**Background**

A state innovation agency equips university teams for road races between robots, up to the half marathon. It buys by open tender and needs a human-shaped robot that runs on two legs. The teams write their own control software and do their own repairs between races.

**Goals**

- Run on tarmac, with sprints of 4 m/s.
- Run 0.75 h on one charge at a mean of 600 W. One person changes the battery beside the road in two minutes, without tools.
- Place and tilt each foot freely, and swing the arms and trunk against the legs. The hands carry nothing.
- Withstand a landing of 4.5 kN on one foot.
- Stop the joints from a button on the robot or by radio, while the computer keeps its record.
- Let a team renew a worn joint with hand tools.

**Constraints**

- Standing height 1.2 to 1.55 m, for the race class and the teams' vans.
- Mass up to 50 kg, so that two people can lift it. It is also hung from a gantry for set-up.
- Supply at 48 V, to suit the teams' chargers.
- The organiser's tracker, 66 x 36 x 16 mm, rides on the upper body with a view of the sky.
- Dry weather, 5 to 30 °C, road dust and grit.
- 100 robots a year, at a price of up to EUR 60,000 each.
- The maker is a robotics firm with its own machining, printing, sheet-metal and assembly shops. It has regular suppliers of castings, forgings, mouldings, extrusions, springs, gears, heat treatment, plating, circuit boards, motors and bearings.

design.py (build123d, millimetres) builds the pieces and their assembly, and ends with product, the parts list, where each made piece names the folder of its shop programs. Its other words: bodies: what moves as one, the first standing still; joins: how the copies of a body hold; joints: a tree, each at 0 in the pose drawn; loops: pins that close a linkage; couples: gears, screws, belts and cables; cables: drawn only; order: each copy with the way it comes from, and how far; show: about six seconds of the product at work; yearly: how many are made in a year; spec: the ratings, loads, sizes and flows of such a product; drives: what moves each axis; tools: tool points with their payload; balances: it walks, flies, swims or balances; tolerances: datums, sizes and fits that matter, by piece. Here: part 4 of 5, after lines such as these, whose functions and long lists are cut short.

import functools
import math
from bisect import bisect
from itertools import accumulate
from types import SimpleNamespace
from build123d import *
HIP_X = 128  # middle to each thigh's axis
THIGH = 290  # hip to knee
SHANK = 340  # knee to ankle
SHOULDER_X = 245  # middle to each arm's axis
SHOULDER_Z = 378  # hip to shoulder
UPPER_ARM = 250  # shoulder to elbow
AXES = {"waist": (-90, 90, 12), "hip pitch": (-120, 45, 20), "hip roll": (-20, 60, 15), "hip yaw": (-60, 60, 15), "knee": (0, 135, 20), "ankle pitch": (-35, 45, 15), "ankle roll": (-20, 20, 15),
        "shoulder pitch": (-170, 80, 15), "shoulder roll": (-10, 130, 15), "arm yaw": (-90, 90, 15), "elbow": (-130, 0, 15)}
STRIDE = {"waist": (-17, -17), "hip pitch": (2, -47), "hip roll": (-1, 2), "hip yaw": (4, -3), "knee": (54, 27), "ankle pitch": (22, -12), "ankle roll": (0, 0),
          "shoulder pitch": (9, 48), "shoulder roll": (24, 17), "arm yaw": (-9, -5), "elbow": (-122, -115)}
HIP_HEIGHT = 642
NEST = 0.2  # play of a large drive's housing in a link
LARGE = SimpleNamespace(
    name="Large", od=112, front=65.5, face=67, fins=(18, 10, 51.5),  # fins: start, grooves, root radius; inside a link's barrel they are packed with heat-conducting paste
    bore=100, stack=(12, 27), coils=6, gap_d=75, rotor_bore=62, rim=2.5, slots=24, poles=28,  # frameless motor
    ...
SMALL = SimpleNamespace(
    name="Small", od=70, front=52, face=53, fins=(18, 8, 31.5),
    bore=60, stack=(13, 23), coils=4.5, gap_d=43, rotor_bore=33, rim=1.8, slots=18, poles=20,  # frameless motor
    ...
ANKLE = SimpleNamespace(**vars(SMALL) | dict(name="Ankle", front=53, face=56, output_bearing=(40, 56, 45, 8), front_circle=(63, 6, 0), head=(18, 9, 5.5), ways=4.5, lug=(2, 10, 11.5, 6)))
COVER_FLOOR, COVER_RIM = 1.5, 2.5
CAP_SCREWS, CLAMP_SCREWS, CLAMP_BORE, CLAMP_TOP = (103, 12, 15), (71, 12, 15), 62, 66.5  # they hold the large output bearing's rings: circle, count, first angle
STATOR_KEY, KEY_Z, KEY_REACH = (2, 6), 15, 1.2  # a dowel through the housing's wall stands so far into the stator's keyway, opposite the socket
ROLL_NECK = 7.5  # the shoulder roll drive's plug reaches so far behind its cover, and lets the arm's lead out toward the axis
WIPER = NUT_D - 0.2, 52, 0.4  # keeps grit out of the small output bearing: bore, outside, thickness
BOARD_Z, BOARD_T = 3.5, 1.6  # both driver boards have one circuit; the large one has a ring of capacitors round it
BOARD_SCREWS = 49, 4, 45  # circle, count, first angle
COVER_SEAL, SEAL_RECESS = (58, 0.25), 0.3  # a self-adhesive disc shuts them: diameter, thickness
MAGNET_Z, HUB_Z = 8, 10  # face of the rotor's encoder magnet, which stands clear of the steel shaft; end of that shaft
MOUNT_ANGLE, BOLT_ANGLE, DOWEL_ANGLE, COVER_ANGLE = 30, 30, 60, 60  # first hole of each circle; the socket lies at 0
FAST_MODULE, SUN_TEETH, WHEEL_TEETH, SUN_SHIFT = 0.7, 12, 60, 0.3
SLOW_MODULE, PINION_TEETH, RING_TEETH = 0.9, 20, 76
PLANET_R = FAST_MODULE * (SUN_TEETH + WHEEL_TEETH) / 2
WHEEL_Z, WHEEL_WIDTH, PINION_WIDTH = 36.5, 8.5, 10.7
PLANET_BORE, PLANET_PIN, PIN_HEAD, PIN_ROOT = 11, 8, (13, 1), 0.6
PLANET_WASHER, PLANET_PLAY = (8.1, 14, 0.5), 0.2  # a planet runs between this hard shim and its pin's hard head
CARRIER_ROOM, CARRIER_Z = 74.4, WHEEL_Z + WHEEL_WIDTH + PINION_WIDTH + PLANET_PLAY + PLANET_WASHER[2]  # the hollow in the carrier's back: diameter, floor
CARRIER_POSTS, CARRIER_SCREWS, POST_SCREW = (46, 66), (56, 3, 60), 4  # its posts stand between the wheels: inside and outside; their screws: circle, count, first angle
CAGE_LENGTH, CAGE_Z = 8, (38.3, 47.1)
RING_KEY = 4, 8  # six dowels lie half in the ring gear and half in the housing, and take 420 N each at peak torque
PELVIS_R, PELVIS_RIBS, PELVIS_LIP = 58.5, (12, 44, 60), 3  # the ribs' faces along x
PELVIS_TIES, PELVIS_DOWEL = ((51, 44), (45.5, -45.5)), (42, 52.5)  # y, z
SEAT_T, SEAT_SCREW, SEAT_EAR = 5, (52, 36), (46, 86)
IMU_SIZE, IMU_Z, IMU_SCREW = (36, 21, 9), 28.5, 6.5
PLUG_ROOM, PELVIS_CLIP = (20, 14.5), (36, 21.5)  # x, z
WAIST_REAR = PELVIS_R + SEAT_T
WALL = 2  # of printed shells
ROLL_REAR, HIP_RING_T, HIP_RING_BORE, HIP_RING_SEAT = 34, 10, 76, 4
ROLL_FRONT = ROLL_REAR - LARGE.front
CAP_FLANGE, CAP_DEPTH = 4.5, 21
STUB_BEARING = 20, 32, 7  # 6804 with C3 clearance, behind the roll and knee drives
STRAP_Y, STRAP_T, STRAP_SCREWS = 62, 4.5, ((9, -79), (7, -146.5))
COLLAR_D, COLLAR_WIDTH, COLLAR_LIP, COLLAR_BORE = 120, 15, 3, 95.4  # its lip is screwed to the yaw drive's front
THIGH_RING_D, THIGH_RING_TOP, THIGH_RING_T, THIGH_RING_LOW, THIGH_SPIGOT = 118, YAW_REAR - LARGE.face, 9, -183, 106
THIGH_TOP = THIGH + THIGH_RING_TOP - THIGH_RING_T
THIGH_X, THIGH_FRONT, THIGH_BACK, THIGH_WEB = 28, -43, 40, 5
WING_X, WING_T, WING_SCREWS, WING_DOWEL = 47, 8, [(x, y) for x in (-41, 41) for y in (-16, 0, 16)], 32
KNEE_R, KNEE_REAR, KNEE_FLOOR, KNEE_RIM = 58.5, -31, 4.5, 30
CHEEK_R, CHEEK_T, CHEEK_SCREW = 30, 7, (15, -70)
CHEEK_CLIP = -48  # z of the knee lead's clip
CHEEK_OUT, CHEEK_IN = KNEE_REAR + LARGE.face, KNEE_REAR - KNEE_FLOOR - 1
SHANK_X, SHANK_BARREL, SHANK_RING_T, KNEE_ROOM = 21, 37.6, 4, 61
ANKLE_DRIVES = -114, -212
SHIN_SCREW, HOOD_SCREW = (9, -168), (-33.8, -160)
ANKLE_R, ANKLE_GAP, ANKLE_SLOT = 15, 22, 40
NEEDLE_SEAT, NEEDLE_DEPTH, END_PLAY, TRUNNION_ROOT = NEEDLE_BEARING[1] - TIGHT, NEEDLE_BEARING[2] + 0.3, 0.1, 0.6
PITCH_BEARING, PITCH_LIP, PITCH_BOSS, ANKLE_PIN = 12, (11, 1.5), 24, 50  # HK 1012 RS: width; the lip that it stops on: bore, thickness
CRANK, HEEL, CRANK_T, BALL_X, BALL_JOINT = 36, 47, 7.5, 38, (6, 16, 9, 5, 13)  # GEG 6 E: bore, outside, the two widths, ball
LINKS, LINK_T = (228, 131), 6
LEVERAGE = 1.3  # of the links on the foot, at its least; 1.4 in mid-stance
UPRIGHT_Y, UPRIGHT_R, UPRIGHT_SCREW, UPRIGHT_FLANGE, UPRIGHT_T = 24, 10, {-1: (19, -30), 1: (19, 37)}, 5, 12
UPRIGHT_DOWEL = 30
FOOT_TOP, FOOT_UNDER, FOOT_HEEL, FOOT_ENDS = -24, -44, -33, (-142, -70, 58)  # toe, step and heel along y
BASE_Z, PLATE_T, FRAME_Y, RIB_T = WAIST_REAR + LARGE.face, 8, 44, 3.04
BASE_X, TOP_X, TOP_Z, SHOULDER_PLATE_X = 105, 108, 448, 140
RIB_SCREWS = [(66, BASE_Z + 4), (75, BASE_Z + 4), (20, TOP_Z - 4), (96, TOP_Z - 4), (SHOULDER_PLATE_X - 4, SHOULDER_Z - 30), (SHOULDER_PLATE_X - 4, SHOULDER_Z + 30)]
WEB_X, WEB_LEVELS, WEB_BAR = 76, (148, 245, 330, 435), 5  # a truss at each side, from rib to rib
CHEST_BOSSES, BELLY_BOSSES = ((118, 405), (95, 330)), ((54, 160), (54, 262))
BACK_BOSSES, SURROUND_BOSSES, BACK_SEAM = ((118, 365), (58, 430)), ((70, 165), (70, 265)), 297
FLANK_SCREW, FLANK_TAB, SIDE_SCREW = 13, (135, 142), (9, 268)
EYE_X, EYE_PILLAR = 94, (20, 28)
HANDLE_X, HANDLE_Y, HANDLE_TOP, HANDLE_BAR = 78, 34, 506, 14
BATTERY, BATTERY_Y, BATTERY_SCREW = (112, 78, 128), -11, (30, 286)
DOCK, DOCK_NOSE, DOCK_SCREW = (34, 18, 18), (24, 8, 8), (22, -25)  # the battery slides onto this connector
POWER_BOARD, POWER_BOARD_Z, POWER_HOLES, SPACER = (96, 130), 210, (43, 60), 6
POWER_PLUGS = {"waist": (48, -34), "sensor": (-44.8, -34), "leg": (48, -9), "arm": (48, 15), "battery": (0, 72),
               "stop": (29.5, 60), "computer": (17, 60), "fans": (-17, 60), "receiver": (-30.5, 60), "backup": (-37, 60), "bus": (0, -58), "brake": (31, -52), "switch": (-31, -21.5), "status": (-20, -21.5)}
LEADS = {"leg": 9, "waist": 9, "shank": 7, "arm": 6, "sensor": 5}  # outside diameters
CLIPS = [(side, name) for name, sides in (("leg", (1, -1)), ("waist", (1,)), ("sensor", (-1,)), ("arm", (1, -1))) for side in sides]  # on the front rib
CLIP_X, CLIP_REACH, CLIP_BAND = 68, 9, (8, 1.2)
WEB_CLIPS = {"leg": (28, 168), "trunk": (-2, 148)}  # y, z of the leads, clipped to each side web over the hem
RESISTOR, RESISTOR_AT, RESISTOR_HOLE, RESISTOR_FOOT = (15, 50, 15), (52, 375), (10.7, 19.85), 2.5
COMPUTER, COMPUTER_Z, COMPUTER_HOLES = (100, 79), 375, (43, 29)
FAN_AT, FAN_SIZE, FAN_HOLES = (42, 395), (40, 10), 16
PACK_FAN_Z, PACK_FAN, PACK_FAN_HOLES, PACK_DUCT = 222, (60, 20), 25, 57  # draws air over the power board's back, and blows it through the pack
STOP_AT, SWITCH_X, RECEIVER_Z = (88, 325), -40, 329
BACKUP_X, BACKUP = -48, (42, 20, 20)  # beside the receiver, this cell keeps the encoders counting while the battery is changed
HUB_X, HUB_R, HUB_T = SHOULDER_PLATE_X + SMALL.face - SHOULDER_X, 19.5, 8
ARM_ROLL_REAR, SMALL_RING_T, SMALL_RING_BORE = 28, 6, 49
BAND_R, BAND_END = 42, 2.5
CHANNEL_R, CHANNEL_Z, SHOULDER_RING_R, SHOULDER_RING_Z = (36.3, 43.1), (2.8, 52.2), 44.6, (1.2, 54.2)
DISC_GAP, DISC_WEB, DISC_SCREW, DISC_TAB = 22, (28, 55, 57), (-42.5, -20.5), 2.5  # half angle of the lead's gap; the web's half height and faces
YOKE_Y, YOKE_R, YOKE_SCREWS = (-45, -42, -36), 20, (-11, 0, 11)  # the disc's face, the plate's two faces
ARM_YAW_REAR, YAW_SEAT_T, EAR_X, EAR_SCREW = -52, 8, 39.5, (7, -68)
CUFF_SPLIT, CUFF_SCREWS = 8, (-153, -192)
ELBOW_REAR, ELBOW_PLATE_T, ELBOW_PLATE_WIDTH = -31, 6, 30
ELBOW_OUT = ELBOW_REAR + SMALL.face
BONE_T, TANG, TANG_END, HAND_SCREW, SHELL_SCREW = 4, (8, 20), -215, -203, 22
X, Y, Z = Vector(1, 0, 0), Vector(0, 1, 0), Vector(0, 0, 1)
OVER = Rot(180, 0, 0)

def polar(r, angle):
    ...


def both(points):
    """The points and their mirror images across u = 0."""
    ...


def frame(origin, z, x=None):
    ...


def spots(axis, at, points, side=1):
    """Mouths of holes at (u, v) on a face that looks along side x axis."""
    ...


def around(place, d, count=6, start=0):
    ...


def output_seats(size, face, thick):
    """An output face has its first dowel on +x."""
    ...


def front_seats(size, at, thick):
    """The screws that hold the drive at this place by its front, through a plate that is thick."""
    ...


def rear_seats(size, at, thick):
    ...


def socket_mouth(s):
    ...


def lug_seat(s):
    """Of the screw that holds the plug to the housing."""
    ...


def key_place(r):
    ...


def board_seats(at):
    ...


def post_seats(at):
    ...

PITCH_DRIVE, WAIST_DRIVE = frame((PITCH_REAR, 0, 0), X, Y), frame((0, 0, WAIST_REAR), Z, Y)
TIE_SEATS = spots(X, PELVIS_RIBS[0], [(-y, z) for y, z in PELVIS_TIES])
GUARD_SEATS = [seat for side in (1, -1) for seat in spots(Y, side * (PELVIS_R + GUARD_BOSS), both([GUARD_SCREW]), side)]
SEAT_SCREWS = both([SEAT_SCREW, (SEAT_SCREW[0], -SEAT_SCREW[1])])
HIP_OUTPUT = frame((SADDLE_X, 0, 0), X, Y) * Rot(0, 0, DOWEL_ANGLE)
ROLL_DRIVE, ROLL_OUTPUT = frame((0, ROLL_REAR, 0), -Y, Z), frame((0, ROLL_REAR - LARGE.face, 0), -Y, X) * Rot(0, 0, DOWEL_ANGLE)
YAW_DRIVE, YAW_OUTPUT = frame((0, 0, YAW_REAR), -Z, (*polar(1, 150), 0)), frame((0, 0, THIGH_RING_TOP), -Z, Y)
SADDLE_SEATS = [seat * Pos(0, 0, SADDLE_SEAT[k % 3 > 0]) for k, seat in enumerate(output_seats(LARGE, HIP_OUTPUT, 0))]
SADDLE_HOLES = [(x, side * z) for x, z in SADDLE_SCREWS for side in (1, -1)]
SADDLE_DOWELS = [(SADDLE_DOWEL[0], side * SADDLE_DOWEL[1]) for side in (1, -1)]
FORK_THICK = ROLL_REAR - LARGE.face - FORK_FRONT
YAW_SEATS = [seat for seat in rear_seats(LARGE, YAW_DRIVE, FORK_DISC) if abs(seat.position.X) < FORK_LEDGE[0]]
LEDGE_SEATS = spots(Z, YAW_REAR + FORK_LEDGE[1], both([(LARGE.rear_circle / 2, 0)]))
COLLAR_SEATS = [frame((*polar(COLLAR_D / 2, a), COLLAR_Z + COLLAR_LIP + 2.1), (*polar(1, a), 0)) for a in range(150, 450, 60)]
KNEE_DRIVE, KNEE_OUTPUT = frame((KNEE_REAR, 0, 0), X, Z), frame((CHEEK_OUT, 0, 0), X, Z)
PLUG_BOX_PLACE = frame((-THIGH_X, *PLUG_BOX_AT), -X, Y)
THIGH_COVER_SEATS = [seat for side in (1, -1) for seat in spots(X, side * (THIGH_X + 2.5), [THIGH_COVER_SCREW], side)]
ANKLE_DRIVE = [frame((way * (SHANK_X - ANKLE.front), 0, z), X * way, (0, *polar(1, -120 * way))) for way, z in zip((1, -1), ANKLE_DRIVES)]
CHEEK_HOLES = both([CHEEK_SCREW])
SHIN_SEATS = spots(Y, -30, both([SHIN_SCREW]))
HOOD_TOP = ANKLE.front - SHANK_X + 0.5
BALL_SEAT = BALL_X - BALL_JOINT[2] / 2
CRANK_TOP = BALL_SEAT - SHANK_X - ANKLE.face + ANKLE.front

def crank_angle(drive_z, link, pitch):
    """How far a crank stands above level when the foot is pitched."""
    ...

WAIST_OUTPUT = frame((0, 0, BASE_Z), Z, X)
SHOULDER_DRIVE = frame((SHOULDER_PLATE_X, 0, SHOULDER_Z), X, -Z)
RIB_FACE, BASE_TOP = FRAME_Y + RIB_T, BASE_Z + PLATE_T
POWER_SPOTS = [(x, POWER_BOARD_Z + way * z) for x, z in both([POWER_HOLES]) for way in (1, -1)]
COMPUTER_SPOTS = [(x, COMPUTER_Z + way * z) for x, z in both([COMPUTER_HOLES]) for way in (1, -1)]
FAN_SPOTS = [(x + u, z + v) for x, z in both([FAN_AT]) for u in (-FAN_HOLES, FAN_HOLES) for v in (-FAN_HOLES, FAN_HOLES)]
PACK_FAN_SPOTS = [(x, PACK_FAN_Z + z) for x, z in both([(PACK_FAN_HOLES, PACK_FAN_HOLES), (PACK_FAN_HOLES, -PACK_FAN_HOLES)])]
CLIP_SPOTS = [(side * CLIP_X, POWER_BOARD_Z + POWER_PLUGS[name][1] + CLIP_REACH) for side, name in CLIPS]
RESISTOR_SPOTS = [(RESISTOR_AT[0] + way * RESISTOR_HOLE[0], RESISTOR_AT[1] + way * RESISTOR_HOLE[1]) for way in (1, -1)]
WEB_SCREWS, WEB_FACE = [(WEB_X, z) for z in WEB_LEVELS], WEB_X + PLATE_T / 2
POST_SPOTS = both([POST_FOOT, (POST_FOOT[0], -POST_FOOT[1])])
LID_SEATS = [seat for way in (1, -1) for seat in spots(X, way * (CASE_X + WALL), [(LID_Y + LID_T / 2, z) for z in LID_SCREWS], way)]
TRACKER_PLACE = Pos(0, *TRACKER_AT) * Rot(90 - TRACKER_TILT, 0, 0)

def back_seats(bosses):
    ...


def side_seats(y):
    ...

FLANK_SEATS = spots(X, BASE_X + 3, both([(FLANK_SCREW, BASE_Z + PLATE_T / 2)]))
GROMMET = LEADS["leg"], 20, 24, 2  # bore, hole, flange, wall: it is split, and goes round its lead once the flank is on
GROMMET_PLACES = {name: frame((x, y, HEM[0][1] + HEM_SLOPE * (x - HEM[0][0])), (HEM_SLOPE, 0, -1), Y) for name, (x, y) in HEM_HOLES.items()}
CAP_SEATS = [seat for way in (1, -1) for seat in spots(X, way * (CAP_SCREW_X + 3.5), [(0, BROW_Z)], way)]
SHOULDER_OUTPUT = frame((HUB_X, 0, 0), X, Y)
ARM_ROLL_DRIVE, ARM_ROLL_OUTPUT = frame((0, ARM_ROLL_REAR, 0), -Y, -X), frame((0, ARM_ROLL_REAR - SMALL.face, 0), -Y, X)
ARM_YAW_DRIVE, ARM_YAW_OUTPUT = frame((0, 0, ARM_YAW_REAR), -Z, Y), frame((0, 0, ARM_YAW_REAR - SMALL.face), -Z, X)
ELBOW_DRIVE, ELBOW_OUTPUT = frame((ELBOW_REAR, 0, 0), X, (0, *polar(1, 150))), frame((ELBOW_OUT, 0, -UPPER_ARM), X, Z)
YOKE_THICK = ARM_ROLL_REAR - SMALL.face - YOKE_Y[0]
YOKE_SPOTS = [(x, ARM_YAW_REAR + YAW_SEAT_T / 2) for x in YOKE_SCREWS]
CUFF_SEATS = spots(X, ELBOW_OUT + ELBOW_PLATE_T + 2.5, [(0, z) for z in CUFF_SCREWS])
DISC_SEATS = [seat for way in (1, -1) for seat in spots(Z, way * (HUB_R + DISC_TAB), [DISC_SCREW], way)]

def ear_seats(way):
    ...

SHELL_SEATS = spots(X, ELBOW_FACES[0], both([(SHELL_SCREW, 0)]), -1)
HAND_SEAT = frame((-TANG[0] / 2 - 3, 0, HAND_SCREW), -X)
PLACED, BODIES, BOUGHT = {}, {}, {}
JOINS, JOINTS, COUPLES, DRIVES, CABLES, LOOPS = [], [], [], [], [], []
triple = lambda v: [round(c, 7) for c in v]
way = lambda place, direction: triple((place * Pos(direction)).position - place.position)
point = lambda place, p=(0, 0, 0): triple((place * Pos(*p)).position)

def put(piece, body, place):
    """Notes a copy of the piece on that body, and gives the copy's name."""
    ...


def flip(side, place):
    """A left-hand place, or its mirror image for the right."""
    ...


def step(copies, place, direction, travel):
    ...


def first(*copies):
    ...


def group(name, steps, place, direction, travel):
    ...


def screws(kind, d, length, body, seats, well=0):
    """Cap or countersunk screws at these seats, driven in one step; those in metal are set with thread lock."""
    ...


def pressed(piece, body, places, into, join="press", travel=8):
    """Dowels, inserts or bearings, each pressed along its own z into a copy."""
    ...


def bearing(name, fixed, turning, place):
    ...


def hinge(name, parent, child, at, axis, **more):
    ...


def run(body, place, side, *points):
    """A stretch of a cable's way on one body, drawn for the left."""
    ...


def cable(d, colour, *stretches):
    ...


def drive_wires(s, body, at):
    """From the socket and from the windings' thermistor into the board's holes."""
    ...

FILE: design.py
def drive(s, joint, case, output, at, flange, plug=None):
    """One drive, built aside: its housing at the place at on the body case, and its output face at flange on the body output."""
    own, size = s.name + " ", "Large " if s is LARGE else "Small "
    rotor, hinged = joint + " rotor", next(j for j in JOINTS if j["name"] == joint)
    axis, sense = hinged["axis"], 1 if hinged["on"] == case else -1
    turned = (at.inverse() * flange * Pos(X)).position
    angle = math.degrees(math.atan2(turned.Y, turned.X)) - DOWEL_ANGLE
    out, fast, up = at * Rot(0, 0, angle), at * Rot(0, 0, angle * s.ratio), lambda z: Pos(0, 0, z)
    hinge(rotor, case, rotor, point(at), axis)

    housing, carrier = put(own + "housing", case, at), put(own + "output flange", output, out)
    rollers = bearing(own + "output bearing", case, output, at * up(s.output_bearing[2]))
    pins = [put(size + "dowel", output, place) for place in around(out * up(s.face - 6), s.bolt_circle, s.dowels, DOWEL_ANGLE)]
    JOINS.extend([[rollers[1], carrier, "press"], [rollers[0], housing, "press"], *[[pin, carrier, "press"] for pin in pins]])  # the large rings are push fits, each clamped
    cartridge = [first(carrier), step(rollers, at, Z, 18), step(pins, at, Z, 8)]

    plate, shaft, hub = put(size + "rotor plate", case, at), put(size + "rotor shaft", rotor, fast), put(size + "rotor hub", rotor, fast)
    rear = bearing(size + "rear rotor bearing", case, rotor, at * up(s.rear_bearing[2]))
    front = bearing(size + "front rotor bearing", case, rotor, at * up(s.front_bearing[2]))
    magnets, magnet = put(size + "motor rotor", rotor, fast), put("Rotor encoder magnet", rotor, fast * up(MAGNET_Z))
    sun = put("Sun gear" if s is LARGE else "Reducer sun", rotor, fast)
    JOINS.extend([[hub, shaft, "press"], [sun, shaft, "press" if s is LARGE else "glue"], [magnets, hub, "glue"], [magnet, shaft, "glue"], [plate, housing, "glue"],
                  *[join for outer, inner in (rear, front) for join in ([outer, plate, "glue"], [inner, shaft, "press"])]])
    spindle = [first(shaft), step(hub, at, -Z, 25), step(magnets, at, -Z, 22), step(magnet, at, -Z, 5), *([step(sun, at, Z, 20)] if s is LARGE else []), step(rear, at, Z, 32), step(front, at, Z, 18)]
    motor = [first(plate), *group(joint + " spindle", spindle, at, -Z, 32)]

    if s is LARGE:
        ring, (_, outside, z, _) = put("Ring gear", case, at), s.output_bearing
        cartridge += [step(put("Bearing clamp", output, out), at, Z, 10), screws("Countersunk", 3, 10, output, around(out * up(CLAMP_TOP), *CLAMP_SCREWS)), step(ring, at, -Z, 5)]
        keys = [put("Ring key", case, place) for place in around(at * up(z - RING_KEY[1]), outside)]
        JOINS.extend([key, ring, "glue"] for key in keys)  # retaining compound
        cartridge.append(step(keys, at, -Z, 6))
        spin, cheek = -RING_TEETH / PINION_TEETH, put("Carrier plate", output, out)
        for k in range(3):
            pin_at, planet = out * Rot(0, 0, 120 * k) * Pos(PLANET_R, 0, 0), f"{joint} planet {k + 1}"
            rolled = pin_at * Rot(0, 0, spin * (angle + 120 * k))
            wheel, pinion = put("Planet wheel", planet, rolled * up(WHEEL_Z) * Rot(0, 0, 180 / WHEEL_TEETH)), put("Planet pinion", planet, rolled * up(WHEEL_Z + WHEEL_WIDTH))
            cages, pin = [put("Needle cage", planet, rolled * up(level)) for level in CAGE_Z], put("Planet pin", output, pin_at * up(WHEEL_Z + PIN_HEAD[1]))
            hinge(planet, output, planet, point(pin_at), axis)
            JOINS.extend([[wheel, pinion, "glue"], [pin, carrier, "press"], [cheek, pin, "press"]])  # retaining compound in the spline
            COUPLES.append({"follows": planet, "drive": joint, "ratio": spin, "between": [pinion, ring]})
            cartridge += [step(put("Planet washer", output, pin_at * up(CARRIER_Z - PLANET_WASHER[2])), at, -Z, 22),
                          *group(planet, [first(pinion), step(wheel, at, -Z, 10), step(cages, at, -Z, 20)], at, -Z, 22), step(pin, at, -Z, 32)]
        cartridge += [step(cheek, at, -Z, 25), screws("Countersunk", POST_SCREW, 30, output, post_seats(out))]
        COUPLES.append({"follows": rotor, "drive": joint, "ratio": s.ratio, "between": [sun, wheel]})
        steps = [first(housing), *group(joint + " output", cartridge, at, Z, 30), step(put("Bearing cap", case, at), at, Z, 10),
                 screws("Countersunk", 3, 10, case, around(at * up(s.front), *CAP_SCREWS)), *group(joint + " motor", motor, at, -Z, 45)]
    else:
        gears = [put("Reducer case", case, at), put("Reducer carrier", output, out), sun]
        JOINS.extend([[gears[0], housing, "glue"], [gears[1], carrier, "glue"]])  # retaining compound
        COUPLES.append({"follows": rotor, "drive": joint, "ratio": sense * s.ratio, "between": [sun, gears[1]], "unit": True})
        cartridge.append(step(put("Ring nut", output, out * up(sum(s.output_bearing[2:]))), at, Z, 10))
        steps = [first(housing), *group(joint + " output", cartridge, at, *((Z, 15) if s is ANKLE else (-Z, s.face + 5)))]
        if s is SMALL:
            steps += pressed("Wiper", case, [at * up(s.front - WIPER[2])], housing, "glue")
        steps += [step(gears, at, -Z, 52), *group(joint + " motor", motor, at, -Z, 32)]

    # The key clocks the stator and its leads. The board is screwed to the cover first, slides onto the nine leads with it, and is soldered last, through the cover's windows.
    stator, socket = [put(size + "stator stack", case, at), put(size + "stator windings", case, at)], put(size + "drive socket", case, at)
    cover, pad = put(size + "cover", case, at), put("Thermal pad", case, at * up(COVER_FLOOR))
    board, seal = put("Large drive board" if s is LARGE else "Drive board", case, at * up(BOARD_Z)), put("Cover seal", case, at * up(SEAL_RECESS - COVER_SEAL[1]))
    nuts = [put("Board nut", case, place) for place in around(at * up(BOARD_Z + BOARD_T), *BOARD_SCREWS)]
    JOINS.extend([[stator[0], housing, "glue"], [socket, housing, "glue"], [board, stator[1], "solder"], [seal, cover, "glue"], *[[nut, board, "solder"] for nut in nuts]])
    lid = [first(cover), step(pad, at, Z, 5), *group(joint + " board", [first(board), step(nuts, at, Z, 5)], at, Z, 5), screws("Countersunk", 2, 6, case, board_seats(at))]
    steps += [*pressed("Stator key", case, [at * key_place(s.bore / 2 - KEY_REACH)], housing), step(stator, at, -Z, 35), step(socket, at, -Z, 12), *group(joint + " cover", lid, at, -Z, 10),
              screws("Countersunk", 2, 6, case, around(at * OVER, s.rear_circle, 3, COVER_ANGLE)), step(seal, at, -Z, 5)]
    plug = [step(put(plug or own + "drive plug", case, at), at, X, s.nose[2] + 1), screws("Cap", *s.lug[:2], case, [at * lug_seat(s)])]
    drive_wires(s, case, at)
    return SimpleNamespace(steps=steps, plug=plug, motor=[stator[0], magnets], at=at, body=case, size=s, joint=joint)


def driven(d, speed, joint=None, times=1, **more):
    """Lists a drive with the controller; speed is in rad/s."""
    DRIVES.append({"joint": joint or d.joint, "by": d.motor, "rated": round(times * d.size.rated, 1), "peak": round(times * d.size.peak, 1), "speed": round(math.degrees(speed)), **more})


def mounted(d, kind, length, seats, thick):
    """Steps that put a drive on its bracket by its front or its rear seats, and screw it there."""
    return [*group(d.joint + " drive", d.steps, d.at, -Z if seats is front_seats else Z, d.size.face + 20), screws(kind, d.size.mount, length, d.body, seats(d.size, d.at, thick))]


def copies(piece, shape):
    return [shape.moved(place) for place in PLACED[piece]]


# ================================================================ the robot, in the order of its assembly
SIDES = {1: "left", -1: "right"}
PELVIS = Pos(0, 0, HIP_HEIGHT)
HALF_TURN = {1: Pos(), -1: Rot(0, 0, 180)}  # a piece that is symmetric front to back serves the right side turned about z
ROLLED = {1: Pos(), -1: Rot(0, 180, 0)}  # one that is symmetric top to bottom, about y


def axis(kind, side, parent, child, place, direction):
    """Hinges a link on its parent, and gives the joint's name and the link's place in the stride."""
    (low, high, _), angle, name = AXES[kind], STRIDE[kind][side < 0], f"{SIDES[side]} {kind}" if side else kind
    hinge(name, parent, child, point(place), way(place, direction), range=[low - angle, high - angle])
    return name, place * Location((0, 0, 0), direction, angle)


def at_all(link, places, side=1):
    return [link * flip(side, place) for place in places]


def dowels(d, body, mouths, into):
    return pressed(f"Dowel {d}x10", body, [mouth * Pos(0, 0, -5) for mouth in mouths], into)


def clip_steps(lead, body, place, length=6):
    """A P-clip and its screw. The lead runs along the place's x, and the screw stands toward its y."""
    return [step(put(f"Cable clip {LEADS[lead]}", body, place), place, Z, 5), screws("Cap", 3, length, body, [place * Pos(0, CLIP_REACH, 2 * CLIP_BAND[1])])]


def rib_clip(side, lead):
    return frame((side * CLIP_X, -RIB_FACE - SPACER, POWER_BOARD_Z + POWER_PLUGS[lead][1]), -Y, X)


def web_clip(side, lead):
    return frame((side * WEB_FACE, *WEB_CLIPS.get(lead, WEB_CLIPS["trunk"])), X * side, -Z * side)


def knee_clip(side):
    return frame((side * (CHEEK_IN - STUB_BEARING[2] - 1.5), -CLIP_REACH, CHEEK_CLIP), -X * side, Z * side)


SENSOR_CLIP = frame((CLIP_REACH - PELVIS_CLIP[0], -PELVIS_R - SPACER, PELVIS_CLIP[1]), -Y, Z)

def build_leg(side, hip_at):
    name = SIDES[side]
    hip, fork, thigh, shank, cross, foot = (f"{name} {link}" for link in ("hip", "hip fork", "thigh", "shank", "ankle cross", "foot"))
    roll_joint, fork_at = axis("hip roll", side, hip, fork, hip_at, -Y * side)
    yaw_joint, thigh_at = axis("hip yaw", side, fork, thigh, fork_at, Z * side)
    knee_at = thigh_at * Pos(0, 0, -THIGH)
    knee_joint, shank_at = axis("knee", side, thigh, shank, knee_at, X)
    pitch_joint, cross_at = axis("ankle pitch", side, shank, cross, shank_at * Pos(0, 0, -SHANK), X)
    tilt_joint, foot_at = axis("ankle roll", side, cross, foot, cross_at, -Y * side)
    sided, out, leg = lambda link, place: link * flip(side, place), X * side, SimpleNamespace(hip_at=hip_at, fork_at=fork_at, thigh_at=thigh_at, knee_at=knee_at, shank_at=shank_at)

    # hip: saddle and roll drive
    at = hip_at * ROLLED[side]
    leg.roll = drive(LARGE, roll_joint, hip, fork, hip_at * ROLL_DRIVE, fork_at * ROLL_OUTPUT)
    saddle, cap = put("Hip saddle", hip, at), put("Roll cap", hip, leg.roll.at * OVER)
    steps = [*group(hip + " saddle", [first(saddle), *dowels(4, hip, at_all(at, spots(Y, ROLL_FRONT, SADDLE_DOWELS, -1)), saddle)], hip_at, out, 10),
             screws("Countersunk", 5, 16, hip, at_all(at, SADDLE_SEATS)),
             *group(hip + " ring", [first(put("Hip ring", hip, at)), *mounted(leg.roll, "Countersunk", 20, front_seats, HIP_RING_T)], hip_at, -Y, 80),
             screws("Cap", 5, 12, hip, at_all(at, spots(Y, ROLL_FRONT - HIP_RING_SEAT, SADDLE_HOLES, -1)))]

    # fork with the yaw drive, and the strap with the roll cap behind
    leg.yaw = drive(LARGE, yaw_joint, fork, thigh, sided(fork_at, YAW_DRIVE), thigh_at * YAW_OUTPUT)
    aside = [first(put("Hip fork", fork, fork_at)), *group(yaw_joint + " drive", leg.yaw.steps, fork_at, -Z, LARGE.face + 20),
             screws("Cap", 4, 16, fork, at_all(fork_at, YAW_SEATS)), screws("Countersunk", 4, 12, fork, at_all(fork_at, LEDGE_SEATS)), step(put("Yaw collar", fork, fork_at), fork_at, -Z, 20),
             *[step(put("Set screw M4x4", fork, seat), seat, Z, 5) for seat in at_all(fork_at, COLLAR_SEATS)], screws("Countersunk", 4, 14, fork, front_seats(LARGE, leg.yaw.at, COLLAR_LIP))]
    strap, rings = put("Hip strap", fork, fork_at), bearing("Stub bearing", fork, hip, fork_at * frame((0, STRAP_Y - 4, 0), Y))
    JOINS.extend([[rings[0], strap, "press"], [rings[1], cap, "press"]])
    # The loose cap stands on a post under its stub, and a sleeve through the strap's eye presses the inner ring home.
    rear = [first(cap), *group(name + " strap", [first(strap), step(rings, fork_at, -Y, 10)], fork_at, Y, 12)]
    steps += [*group(fork, aside, fork_at, -Y, 130), screws("Cap", 5, 30, fork, output_seats(LARGE, fork_at * ROLL_OUTPUT, FORK_THICK - 6)),
              *group(name + " roll cap", rear, fork_at, Y, 12),
              *[screws("Countersunk", 4, long, fork, at_all(fork_at, spots(Y, STRAP_Y + STRAP_T, both([p])))) for p, long in zip(STRAP_SCREWS, (12, 10))],
              screws("Cap", 4, 14, hip, rear_seats(LARGE, leg.roll.at, CAP_FLANGE))]

    # thigh with the knee drive
    leg.knee = drive(LARGE, knee_joint, thigh, shank, sided(knee_at, KNEE_DRIVE), sided(shank_at, KNEE_OUTPUT))
    ring, bone, box_at = put("Thigh ring", thigh, thigh_at), put(name.title() + " thigh", thigh, knee_at), sided(knee_at, PLUG_BOX_PLACE)
    rings = bearing("Stub bearing", shank, thigh, sided(shank_at, frame((CHEEK_IN, 0, 0), -X)))
    JOINS.append([rings[1], bone, "press"])  # by its inner ring, with a post in the empty barrel under the stub; the cheek slides over the outer ring, and shuts it in
    aside = [first(bone), step(rings, knee_at, -out, 10), *mounted(leg.knee, "Countersunk", 14, rear_seats, KNEE_FLOOR), *leg.knee.plug, step(put("Thigh cover", thigh, knee_at), knee_at, -Y, 15),
             *[screws("Countersunk", 3, 8, thigh, [seat]) for seat in at_all(knee_at, THIGH_COVER_SEATS)]]
    steps += [*group(thigh + " ring", [first(ring), *dowels(5, thigh, [knee_at * frame((0, WING_DOWEL, THIGH_TOP + 1), -Z)], ring)], thigh_at, -Z, 10),
              screws("Countersunk", 5, 20, thigh, output_seats(LARGE, thigh_at * YAW_OUTPUT, THIGH_RING_T)), *group(thigh, aside, thigh_at, -Z, 30),
              screws("Cap", 5, 16, thigh, at_all(knee_at, spots(Z, THIGH_TOP - WING_T, WING_SCREWS, -1)), 25),
              step(put("Plug box", thigh, box_at), box_at, Z, 30), screws("Cap", 3, 8, thigh, [box_at * Pos(0, 0, 3 - THIGH_X + THIGH_WEB / 2)])]

    # shank with both ankle drives and their cranks
    frame_, leg.ankles, linkage = put(name.title() + " shank", shank, shank_at), [], []
    aside = [first(frame_), *dowels(5, shank, at_all(shank_at, spots(X, CHEEK_IN, [(0, CHEEK_SCREW[1])], -1), side), frame_)]
    for way_, z, place, reach, level, link in zip((1, -1), ANKLE_DRIVES, ANKLE_DRIVE, LINKS, ("upper", "lower"), ("Long", "Short")):
        crank, rod, toward = f"{name} {level} crank", f"{name} {link.lower()} link", out * way_
        centre = shank_at * Pos(0, 0, z)
        crank_at = centre * Rot(crank_angle(z, reach, STRIDE["ankle pitch"][side < 0]), 0, 0) * frame(toward * (BALL_SEAT - CRANK_TOP), toward, Y)
        hinge(crank, shank, crank, point(centre), way(centre, X))
        leg.ankles.append(d := drive(ANKLE, crank, shank, crank, sided(shank_at, place), crank_at))
        aside += [*mounted(d, "Countersunk", 10, front_seats, SHANK_RING_T), step(put("Ankle crank", crank, crank_at), crank_at, Z, 8),
                  screws("Countersunk", 4, 16, crank, output_seats(SMALL, crank_at, CRANK_T)),
                  *pressed("Sealed needle bearing", shank, [shank_at * frame(toward * (ANKLE_GAP / 2 + PITCH_LIP[1]) - Z * SHANK, toward)], frame_, travel=14),
                  step(washer := put("Pitch thrust washer", shank, shank_at * frame(toward * (ANKLE_GAP / 2) - Z * SHANK, -toward)), shank_at, -Z, 30)]
        JOINS.append([washer, frame_, "glue"])
        top, low = (Vector(point(crank_at, (CRANK, 0, CRANK_TOP + BALL_JOINT[2] / 2))), Vector(point(foot_at, toward * BALL_X + Y * HEEL)))
        eyes = [frame(p, way(shank_at, toward), low - top) for p in (top, low)]
        JOINTS.append({"name": rod, "type": "ball", "on": crank, "moves": rod, "at": triple(top), "axis": way(shank_at, X)})
        LOOPS.append({"between": [rod, foot], "type": "ball", "at": triple(low), "axis": way(shank_at, X)})
        bar = put(link + " ankle link", rod, eyes[0] * Pos(0, 0, -LINK_T / 2))
        joints = [[put("Link bearing race", rod, eye), put("Link bearing ball", holder, eye)] for eye, holder in zip(eyes, (crank, foot))]
        JOINS.extend([race, bar, "press"] for race, _ in joints)
        linkage += [*group(rod, [first(bar), *[step(pair, eyes[0], Z, 10) for pair in joints]], eyes[0], Z, 10),
                    *[screws("Cap", 6, long, holder, [eye * Pos(0, 0, BALL_JOINT[2] / 2)]) for eye, holder, long in zip(eyes, (crank, foot), (16, 20))]]
    shin = put("Shin cover", shank, shank_at)
    covers = [*group(name + " shin", [first(shin), *pressed("Insert", shank, at_all(shank_at, spots(Y, -SHANK_BARREL, both([SHIN_SCREW]))), shin)], shank_at, -Y, 15),
              screws("Cap", 3, 12, shank, at_all(shank_at, SHIN_SEATS)), step(put(name.title() + " plug hood", shank, shank_at), shank_at, out, 12),
              screws("Countersunk", 3, 16, shank, at_all(shank_at, spots(X, HOOD_TOP, [HOOD_SCREW]), side))]
    steps += [*group(shank, aside, shank_at, out, 95), screws("Countersunk", 5, 16, shank, output_seats(LARGE, sided(shank_at, KNEE_OUTPUT), CHEEK_T)),
              step(put("Knee cheek", shank, shank_at * HALF_TURN[side]), shank_at, -out, 12),
              screws("Countersunk", 5, 20, shank, at_all(shank_at, spots(X, CHEEK_IN - STUB_BEARING[2] - 1.5, CHEEK_HOLES, -1), side)),
              *[s for d in (leg.roll, leg.yaw, *leg.ankles) for s in d.plug], *clip_steps("shank", shank, shank_at * knee_clip(side)), *covers]

    # foot, with the cross between its uprights
    plate, spider, sole = put("Foot", foot, foot_at), put("Ankle cross", cross, cross_at * frame((0, 0, 0), Y, X)), put("Sole", foot, foot_at)
    gimbal, y = [first(spider)], UPRIGHT_DOWEL
    for way_, end in ((-1, "Front"), (1, "Rear")):
        upright = put(end + " upright", foot, foot_at)
        gimbal.append(step(put("Thrust washer", cross, cross_at * frame(Y * way_ * (UPRIGHT_Y - END_PLAY), -Y * way_)), foot_at, Y * way_, 14))
        gimbal += group(f"{foot} {end.lower()} upright", [first(upright), *pressed("Needle bearing", foot, [foot_at * frame(Y * way_ * (UPRIGHT_Y + NEEDLE_DEPTH), -Y * way_)], upright, travel=12)], foot_at, Y * way_, 12)
    JOINS.append([sole, plate, "glue"])
    aside = [first(plate), *dowels(5, foot, at_all(foot_at, spots(Z, FOOT_TOP, [(0, y), (0, -y)])), plate), *group(cross, gimbal, foot_at, Z, 10),
             screws("Cap", 5, 12, foot, at_all(foot_at, spots(Z, FOOT_TOP + UPRIGHT_FLANGE, both(UPRIGHT_SCREW.values())))),
             *pressed("Heel bar", foot, [foot_at * frame(Y * HEEL, X)], upright, travel=50), step(sole, foot_at, -Z, 15)]
    steps += [*group(foot, aside, shank_at, -Z, 60), *pressed("Ankle pin", cross, [cross_at * frame(out * (-ANKLE_PIN / 2), out)], spider, travel=ANKLE_PIN + 3), *linkage]

    for d, kind in ((leg.roll, "hip roll"), (leg.yaw, "hip yaw"), (leg.knee, "knee")):
        driven(d, AXES[kind][2])
    driven(leg.ankles[0], AXES["ankle pitch"][2], pitch_joint, 2 * LEVERAGE, **{"with": tilt_joint})  # both motors together pitch the foot
    driven(leg.ankles[1], AXES["ankle roll"][2], tilt_joint, 2 * LEVERAGE * BALL_X / HEEL, **{"with": pitch_joint})  # and against each other they roll it; each axis names one of the two
    leg.steps = steps
    return leg


def build_arm(side, torso_at):
    name = SIDES[side]
    shoulder, upper, lower, forearm = (f"{name} {link}" for link in ("shoulder", "upper arm", "elbow bracket", "forearm"))
    pitch_joint, shoulder_at = axis("shoulder pitch", side, "torso", shoulder, torso_at * Pos(side * SHOULDER_X, 0, SHOULDER_Z), X)
    roll_joint, upper_at = axis("shoulder roll", side, shoulder, upper, shoulder_at, -Y * side)
    yaw_joint, lower_at = axis("arm yaw", side, upper, lower, upper_at, Z * side)
    elbow_joint, forearm_at = axis("elbow", side, lower, forearm, lower_at * Pos(0, 0, -UPPER_ARM), X)
    arm, out = SimpleNamespace(shoulder_at=shoulder_at, upper_at=upper_at, lower_at=lower_at, forearm_at=forearm_at), X * side
    at, bracket_at, bone_at = shoulder_at * ROLLED[side], lower_at * HALF_TURN[side], forearm_at * HALF_TURN[side]

    arm.pitch = drive(SMALL, pitch_joint, "torso", shoulder, torso_at * flip(side, SHOULDER_DRIVE), at * SHOULDER_OUTPUT)
    arm.roll = drive(SMALL, roll_joint, shoulder, upper, at * ARM_ROLL_DRIVE, upper_at * ARM_ROLL_OUTPUT, "Shoulder roll plug")
    arm.yaw = drive(SMALL, yaw_joint, upper, lower, upper_at * ARM_YAW_DRIVE, bracket_at * ARM_YAW_OUTPUT)
    arm.elbow = drive(SMALL, elbow_joint, forearm, lower, forearm_at * flip(side, ELBOW_DRIVE), bracket_at * ELBOW_OUTPUT)
    for d, kind in ((arm.pitch, "shoulder pitch"), (arm.roll, "shoulder roll"), (arm.yaw, "arm yaw"), (arm.elbow, "elbow")):
        driven(d, AXES[kind][2])
    arm.plate = group(shoulder + " plate", [first(put("Shoulder plate", "torso", torso_at * HALF_TURN[side])), *mounted(arm.pitch, "Cap", 16, rear_seats, PLATE_T), *arm.pitch.plug], torso_at, Y, 100)

    seat = [first(put("Arm seat", upper, upper_at)), *mounted(arm.yaw, "Cap", 16, rear_seats, YAW_SEAT_T), step(put("Arm yoke", upper, upper_at), upper_at, -Y, 25),
            screws("Countersunk", 4, 12, upper, at_all(upper_at, spots(Y, YOKE_Y[1], YOKE_SPOTS, -1))),
            step(put("Elbow bracket", lower, bracket_at), lower_at, -Z, 10), screws("Cap", 4, 16, lower, output_seats(SMALL, bracket_at * ARM_YAW_OUTPUT, HUB_T))]
    cuff, hand = put("Inner arm cuff", lower, bracket_at), put(name.title() + " hand", forearm, forearm_at)
    bracket = [first(put("Shoulder bracket", shoulder, at)), step(put("Shoulder disc", shoulder, at), at, -X, 20), *[screws("Cap", 3, 8, shoulder, [place]) for place in at_all(at, DISC_SEATS)]]
    arm.hand = hand
    arm.roll.steps += arm.roll.plug
    arm.steps = [
        step(put("Shoulder ring", "torso", arm.pitch.at), torso_at, out, 30), screws("Countersunk", 3, 8, "torso", front_seats(SMALL, arm.pitch.at, BAND_END)),
        *group(shoulder + " bracket", bracket, torso_at, out, 10), screws("Cap", 4, 16, shoulder, output_seats(SMALL, at * SHOULDER_OUTPUT, HUB_T)),
        *mounted(arm.roll, "Countersunk", 12, front_seats, SMALL_RING_T),
        step(put("Shoulder band", shoulder, at), shoulder_at, Y, 65), screws("Countersunk", 3, 10, shoulder, rear_seats(SMALL, arm.roll.at, BAND_END)[::2]),
        *group(upper, seat, upper_at, -Y, 90), screws("Cap", 4, 20, upper, output_seats(SMALL, upper_at * ARM_ROLL_OUTPUT, YOKE_THICK - 7)), *arm.yaw.plug,
        *[s for way_, half in ((-1, "Front"), (1, "Rear")) for s in (step(put(half + " arm cover", upper, upper_at), upper_at, Y * way_, 50), *[screws("Countersunk", 3, 6, upper, [upper_at * p]) for p in ear_seats(way_)])],
        *group(name + " cuff", [first(cuff), *pressed("Insert", lower, at_all(bracket_at, spots(X, ELBOW_OUT, [(0, z) for z in CUFF_SCREWS])), cuff)], lower_at, -out, 15),
        *group(forearm, [first(put("Forearm bone", forearm, bone_at)), *mounted(arm.elbow, "Countersunk", 12, rear_seats, BONE_T)], lower_at, -out, 8),
        screws("Countersunk", 4, 14, lower, output_seats(SMALL, bracket_at * ELBOW_OUTPUT, ELBOW_PLATE_T)), *arm.elbow.plug,
        step(put(name.title() + " forearm shell", forearm, forearm_at), forearm_at, -Z, 260), screws("Countersunk", 3, 6, forearm, at_all(bone_at, SHELL_SEATS)),
        step(put("Outer arm cuff", lower, bracket_at), lower_at, out, 35), screws("Cap", 3, 12, lower, at_all(bracket_at, CUFF_SEATS), 4),
        step(hand, forearm_at, -Z, 35), screws("Cap", 4, 10, forearm, [bone_at * HAND_SEAT], 22)]
    return arm


def build_pelvis():
    """Both halves with their hip pitch drives, the guard, and the waist drive on its seat."""
    pelvis, halves = SimpleNamespace(hips={}, pitch={}), {}
    BODIES["pelvis"] = []
    for side in SIDES:
        at = PELVIS * HALF_TURN[side]
        joint, hip_at = axis("hip pitch", side, "pelvis", SIDES[side] + " hip", PELVIS * Pos(side * HIP_X, 0, 0), X)
        pelvis.hips[side] = hip_at
        pelvis.pitch[side] = d = drive(LARGE, joint, "pelvis", SIDES[side] + " hip", PELVIS * flip(side, PITCH_DRIVE), hip_at * ROLLED[side] * HIP_OUTPUT)
        driven(d, AXES["hip pitch"][2])
        half = put("Pelvis half", "pelvis", at)
        halves[side] = [first(half), *dowels(4, "pelvis", at_all(at, spots(X, 0, [(-PELVIS_DOWEL[0], PELVIS_DOWEL[1])], -1)), half), *mounted(d, "Countersunk", 14, front_seats, PELVIS_LIP)]
    joint, pelvis.torso_at = axis("waist", 0, "pelvis", "torso", PELVIS, Z)
    pelvis.waist = drive(LARGE, joint, "pelvis", "torso", PELVIS * WAIST_DRIVE, pelvis.torso_at * WAIST_OUTPUT)
    driven(pelvis.waist, AXES["waist"][2])
    sensor_at = PELVIS * frame((0, -PELVIS_R, IMU_Z), -Y, X)
    pelvis.steps = [*halves[1], *group("right pelvis half", halves[-1], PELVIS, -X, 15), *[screws("Cap", 5, 22, "pelvis", at_all(PELVIS * HALF_TURN[side], TIE_SEATS)) for side in SIDES],
                    step(put("Pelvis guard", "pelvis", PELVIS), PELVIS, -Z, 85), *[screws("Cap", 3, 6, "pelvis", at_all(PELVIS, GUARD_SEATS[k:k + 2])) for k in (0, 2)],
                    step(put("Inertial sensor", "pelvis", sensor_at), sensor_at, Z, 5), screws("Cap", 3, 12, "pelvis", at_all(sensor_at, spots(Z, IMU_SIZE[2] - 3, both([(IMU_SCREW, 0)])))),
                    *group("waist seat", [first(put("Waist seat", "pelvis", PELVIS)), *mounted(pelvis.waist, "Countersunk", 14, rear_seats, SEAT_T)], PELVIS, Z, 10),
                    screws("Cap", 5, 12, "pelvis", at_all(PELVIS, spots(Z, WAIST_REAR, SEAT_SCREWS))),
                    *[s for d in (pelvis.waist, *pelvis.pitch.values()) for s in d.plug],
                    step(put("Board spacer", "pelvis", PELVIS * SENSOR_CLIP * Pos(0, CLIP_REACH, -SPACER)), PELVIS, -Y, 5), *clip_steps("sensor", "pelvis", PELVIS * SENSOR_CLIP, 12)]
    return pelvis


def build_torso(at, arms):
    """The frame with its electrics, the shells over it, the battery and the head."""
    here, fit = lambda places: at_all(at, places), lambda piece, place=Pos(): put(piece, "torso", at * place)
    rib_screws = lambda way_, points: screws("Cap", 4, 10, "torso", here(spots(Y, way_ * RIB_FACE, both(points), way_)))
    front, back = fit("Front rib", frame((0, -FRAME_Y, 0), -Y, X)), fit("Back rib", frame((0, RIB_FACE, 0), -Y, X))
    receiver = fit("Receiver", frame((0, -RIB_FACE, RECEIVER_Z), -Y, X))
    backup = fit("Backup cell", frame((BACKUP_X, -RIB_FACE, RECEIVER_Z), -Y, X))
    resistor_at = frame((RESISTOR_AT[0], -RIB_FACE, RESISTOR_AT[1]), -Y, X)
    electrics = [first(front), step(fit("Battery fan", frame((0, -FRAME_Y, PACK_FAN_Z), Y, X)), at, Y, 5), screws("Cap", 3, 25, "torso", here(spots(Y, PACK_FAN[1] - FRAME_Y, PACK_FAN_SPOTS))),
                 step([fit("Board spacer", p) for p in spots(Y, -RIB_FACE, POWER_SPOTS, -1)], at, -Y, 5), step(fit("Power board", POWER_PLACE), at, -Y, 5),
                 screws("Cap", 3, 12, "torso", here(spots(Y, -RIB_FACE - SPACER - BOARD_T, POWER_SPOTS, -1))), step([receiver, backup], at, -Y, 5),
                 step(fit("Computer", frame((0, -FRAME_Y, COMPUTER_Z), Y, -X)), at, Y, 5), screws("Cap", 3, 10, "torso", here(spots(Y, 6.6 - FRAME_Y, COMPUTER_SPOTS))),
                 step(resistor := fit("Brake resistor", resistor_at), at, -Y, 5), screws("Cap", 3, 6, "torso", here(spots(Y, -RIB_FACE - RESISTOR_FOOT, RESISTOR_SPOTS, -1))),
                 *pressed("Thermal fuse", "torso", [at * resistor_at * Pos(0, 0, RESISTOR[2])], resistor, "glue")]  # heat-conducting epoxy
    looms = [step([fit("Board spacer", p) for p in spots(Y, -RIB_FACE, CLIP_SPOTS, -1)], at, -Y, 5)]
    for side, lead in CLIPS:
        looms += clip_steps(lead, "torso", at * rib_clip(side, lead), 12) + (clip_steps(lead, "torso", at * web_clip(side, lead), 8) if lead != "arm" else [])
    fans = [first(back), *pressed("Clinch nut", "torso", here(spots(Y, FRAME_Y, both([BATTERY_SCREW]), -1)), back),
            step([fit("Fan", frame((x, RIB_FACE, z), Y, X)) for x, z in both([FAN_AT])], at, Y, 5), screws("Cap", 3, 14, "torso", here(spots(Y, RIB_FACE + FAN_SIZE[1], FAN_SPOTS)))]
    eyes = [first(fit("Torso top")), step([fit("Eye pillar", p) for p in spots(Z, TOP_Z, both([(EYE_X, 0)]))], at, Z, 5), screws("Cap", 6, 20, "torso", here(spots(Z, TOP_Z - PLATE_T, both([(EYE_X, 0)]), -1)))]
    steps = [step(fit("Torso base"), at, Z, 10), screws("Countersunk", 5, 20, "torso", output_seats(LARGE, at * WAIST_OUTPUT, PLATE_T)),
             step(fit("Battery dock", Pos(0, 0, BASE_TOP)), at, Z, 5), screws("Cap", 3, 10, "torso", here(spots(Z, BASE_TOP + 4, both([DOCK_SCREW])))),
             *group("front rib", electrics, at, -Y, 40), rib_screws(-1, RIB_SCREWS[:2]), step([fit("Side web", Pos((side - 1) * WEB_X, 0, 0)) for side in SIDES], at, Y, 100), rib_screws(-1, WEB_SCREWS),
             *arms[1].plate, *arms[-1].plate, *group("top plate", eyes, at, Y, 100), rib_screws(-1, RIB_SCREWS[2:]),
             *group("back rib", fans, at, Y, 10), rib_screws(1, RIB_SCREWS + WEB_SCREWS), *looms, step(fit("Neck collar"), at, Z, 5)]
    head = fit("Head frame")
    steps += group("head", [first(head), *pressed("Insert", "torso", here([seat * Pos(0, 0, -3.5) for seat in CAP_SEATS]), head)], at, Z, 45)
    steps += [screws("Cap", 4, 14, "torso", here(spots(Z, TOP_Z + WALL + 4, POST_SPOTS)), 120), step(fit("Head cap"), at, Z, 30), *[screws("Cap", 3, 8, "torso", [seat]) for seat in here(CAP_SEATS)]]
    for side, name in SIDES.items():
        flank = fit(name.title() + " flank")
        steps += [*group(name + " flank", [first(flank), *pressed("Insert", "torso", at_all(at, spots(X, FLANK_TAB[1], both([SIDE_SCREW])), side), flank)], at, X * side, 110),
                  screws("Cap", 3, 8, "torso", at_all(at, FLANK_SEATS, side)), *pressed("Grommet", "torso", at_all(at, GROMMET_PLACES.values(), side), flank, "snap", 5)]
    for piece, bosses in (("Belly shell", BELLY_BOSSES), ("Chest shell", CHEST_BOSSES)):
        shell = fit(piece)
        steps += [*group(piece.lower(), [first(shell), *pressed("Insert", "torso", here(spots(Y, -RIB_FACE, both(bosses))), shell)], at, -Y, 70),
                  screws("Cap", 3, 8, "torso", here(spots(Y, -FRAME_Y, both(bosses))))]
    stop_at, case, battery = frame((0, *STOP_AT), Y, X), fit("Battery case"), fit("Battery", Pos(0, BATTERY_Y + BATTERY[1] / 2, BASE_TOP + WALL))
    tracker = fit("Tracker", TRACKER_PLACE)
    lid = fit("Battery lid")
    pack = [first(case), step(battery, at, -Y, 95), *group("battery lid", [first(lid), *pressed("Insert", "torso", here([seat * Pos(0, 0, -WALL - NEST) for seat in LID_SEATS]), lid)], at, -Y, 12),
            *[screws("Countersunk", 3, 6, "torso", here(LID_SEATS[k:k + 2])) for k in (0, 2)]]
    JOINS.extend([[receiver, front, "glue"], [backup, front, "glue"], [tracker, shell, "glue"], [battery, case, "glue"]])  # double-sided foam tape
    buttons = [s for piece, place in (("Stop button", stop_at), ("Power switch", Pos(SWITCH_X, 0, 0) * stop_at)) for s in (step(fit(piece, place), at, Y, 32), step(fit(piece + " nut", place), at, -Y, 30))]
    return [*steps, *group("back shell", [first(fit("Back shell")), *buttons], at, Y, 70),
            step(fit("Battery surround"), at, Y, 70), screws("Cap", 3, 6, "torso", here(back_seats(BACK_BOSSES + SURROUND_BOSSES))),
            *[screws("Cap", 3, 8, "torso", [seat]) for y in (SIDE_SCREW[0], -SIDE_SCREW[0]) for seat in here(side_seats(y))],
            step(fit("Handle"), at, Z, 40), screws("Cap", 5, 25, "torso", here(spots(Z, TOP_Z + 18, both([(HANDLE_X, HANDLE_Y)]))), 40),
            step([fit("Eye bolt", Pos(x, 0, TOP_Z + EYE_PILLAR[1])) for x in (EYE_X, -EYE_X)], at, Z, 15),
            *group("battery", pack, at, Y, 140), step([fit("Thumb screw", p) for p in spots(Y, RIB_FACE + 4, both([BATTERY_SCREW]))], at, Y, 40),
            step(tracker, at * TRACKER_PLACE, Z, 5)]


POWER_PLACE = frame((0, -RIB_FACE - SPACER, POWER_BOARD_Z), -Y, X)
pelvis = build_pelvis()
legs = {side: build_leg(side, pelvis.hips[side]) for side in SIDES}

arms = {side: build_arm(side, pelvis.torso_at) for side in SIDES}
ORDER = [*pelvis.steps, *legs[1].steps, *legs[-1].steps, *build_torso(pelvis.torso_at, arms), *arms[1].steps, *arms[-1].steps]


# ================================================================ cables
def plug_way(s, at, way_, face):
    """Where a lead leaves one half of a drive's plug: by its "end" or "side", or toward the drive's "rear" or "front"."""
    wide, thick, level = s.head
    r, y, z = {"end": (thick / 2, s.ways, 0), "side": (0, wide / 2, 0), "rear": (0, s.ways, -thick / 2), "front": (0, s.ways, thick / 2)}[face]
    return point(at, (socket_mouth(s) + thick / 2 + r, y * way_, level + z))


def board_plug(name, lift=4):
    return point(POWER_PLACE, (*POWER_PLUGS[name], BOARD_T + lift))


def through(clip, lead, way_=1):
    return [point(clip, (k * way_ * CLIP_BAND[0] / 2, 0, CLIP_BAND[1] + LEADS[lead] / 2)) for k in (-1, 1)]


def clipped(lead):
    """From a plug at the power board's edge through its clip on the front rib."""
    x, *rest = board_plug(lead, LEADS[lead] / 2)
    return [(abs(x), *rest), *through(rib_clip(1, lead), lead)]


def hem_way(lead):
    """From the clip on the side web through the hem's grommet."""
    grommet = GROMMET_PLACES.get(lead, GROMMET_PLACES["trunk"])
    return [*through(web_clip(1, lead), lead), (96, 30, 137) if lead == "leg" else (84, -2, 131), point(grommet, (0, 0, -GROMMET[3] / 2))]


def wire_leg(side, leg):
    name, d = SIDES[side], LEADS["leg"]
    torso, hip, fork, thigh, shank = (functools.partial(run, body, place, side) for body, place in (
        ("torso", pelvis.torso_at), (name + " hip", leg.hip_at), (name + " hip fork", leg.fork_at), (name + " thigh", leg.knee_at), (name + " shank", leg.shank_at)))
    # clipped over the hem and screwed down at the hip; the bight between is 380 long, and full hip pitch takes 370
    cable(d, "white", torso(*clipped("leg"), (93, -53, 202), (109, -23, 211), (98, 12, 210), (89, 28, 186), *hem_way("leg"), (105, 30, 107), (124, 46, 89), (138, 70, 89), (138, 85, 93)),
          hip((-54, 106, 111), (-61, 106, 65), (-11, 77, 43), (5, 53, 59), plug_way(LARGE, ROLL_DRIVE, -1, "rear")))
    cable(d, "white", hip(plug_way(LARGE, ROLL_DRIVE, 1, "rear"), (-12, 55, 59), (-21, 75, 37), (-24, 91, -4)),
          fork((-34, 99, -42), (-37, 85, -79), (-43, 61, -92), plug_way(LARGE, YAW_DRIVE, 1, "side")))
    cable(d, "black", fork(plug_way(LARGE, YAW_DRIVE, -1, "front"), (-57, 29, -115), (-44, 48, -141)),
          thigh((-56, 67, 110), (-76, 60, 94), (-76, 21, 72), (-43, 8, 66), plug_way(LARGE, KNEE_DRIVE, -1, "rear")))
    cable(LEADS["shank"], "black", thigh(plug_way(LARGE, KNEE_DRIVE, 1, "rear"), (-43, -10, 64), (-61, -12, 45), (-60, -7, 18)),
          shank((-53, -6, -24), *through(knee_clip(1), "shank", -1), (-50, -14, -88), (-52, -19, -122), (-42, -23, -141), plug_way(ANKLE, ANKLE_DRIVE[0], -1, "rear")))
    cable(LEADS["shank"], "black", shank(plug_way(ANKLE, ANKLE_DRIVE[0], 1, "front"), (-11, -17, -154), (0, -18, -162), (12, -17, -172), plug_way(ANKLE, ANKLE_DRIVE[1], 1, "front")))


def rolling_loop(pitch):
    """The arm's lead in the shoulder ring's channel, from the shoulder's centre: its leg on the floor and its U, which travels half as far as the arm, and then its leg on the disc."""
    r, (low, high) = sum(CHANNEL_R) / 2, (HUB_X - SMALL.face + z for z in (SMALL.head[2], CHANNEL_Z[1] - LEADS["arm"] / 2 - NEST))
    start, bend = 90 + DISC_GAP + 10, (high - low) / 2
    turn = start + 5 + (AXES["shoulder pitch"][1] + pitch) / 2
    arc = lambda x, a, b: [(x, *polar(r, a + (b - a) * k / n)) for n in [math.ceil(abs(b - a) / 20)] for k in range(n + 1)]
    loop = [(low + bend - u, *polar(r, turn + math.degrees(v / r))) for u, v in (polar(bend, a) for a in range(30, 180, 30))]
    return arc(low, -30, turn) + loop, arc(high, turn - pitch, start)


def wire_arm(side, arm):
    name, d = SIDES[side], LEADS["arm"]
    torso, shoulder, upper, lower, forearm = (functools.partial(run, body, place, side) for body, place in (
        ("torso", pelvis.torso_at), (name + " shoulder", arm.shoulder_at), (name + " upper arm", arm.upper_at), (name + " elbow bracket", arm.lower_at), (name + " forearm", arm.forearm_at)))
    cable(d, "black", torso(*clipped("arm"), (92, -51, 236), (106, -41, 256), (126, -24, 286), (142, -9, 313), plug_way(SMALL, SHOULDER_DRIVE, -1, "end")))
    fixed, moving = rolling_loop(STRIDE["shoulder pitch"][side < 0])
    mouth, behind = socket_mouth(SMALL), ARM_ROLL_REAR + ROLL_NECK - SMALL.head[1] / 2
    cable(d, "black", torso(plug_way(SMALL, SHOULDER_DRIVE, 1, "side"), (146, 23.5, 343.5), *[(SHOULDER_X + x, y, SHOULDER_Z + z) for x, y, z in fixed]),
          shoulder(*moving, (-54, -7, 39), (-49, 7, 39), (-44, 20, 33), (-40.5, 27, 22), (-mouth - SMALL.head[1] / 2, behind - 3, SMALL.head[0] / 2)))
    # the lead crosses the roll axis behind the drive, so rolling only bends it; it is 94 long, and its plugs stand 90 apart at most
    cable(d, "black", shoulder((-mouth, behind, 0), (-23, behind + 1, 2)),
          upper((-5, 35, 3), (6, 37, -10), (11, 38.5, -26), (10, 39.5, -42), plug_way(SMALL, ARM_YAW_DRIVE, 1, "rear")))
    # the lead is 265 long and runs free behind the cuff's bosses, so that its coil under the yaw drive takes up the slack of yaw and elbow
    cable(d, "black", upper(plug_way(SMALL, ARM_YAW_DRIVE, -1, "front"), (-15, 39, -77), (-24, 33, -98), (-30, 22, -107)),
          lower((-20, -16, -118), (-4, -20, -122), (11, -12, -131), (16, 2, -142), (18, 11, -158), (17, 11, -177), (16, 11, -197)),
          forearm((9, -42, -4), (-7, -38, 11), plug_way(SMALL, ELBOW_DRIVE, 1, "front")))
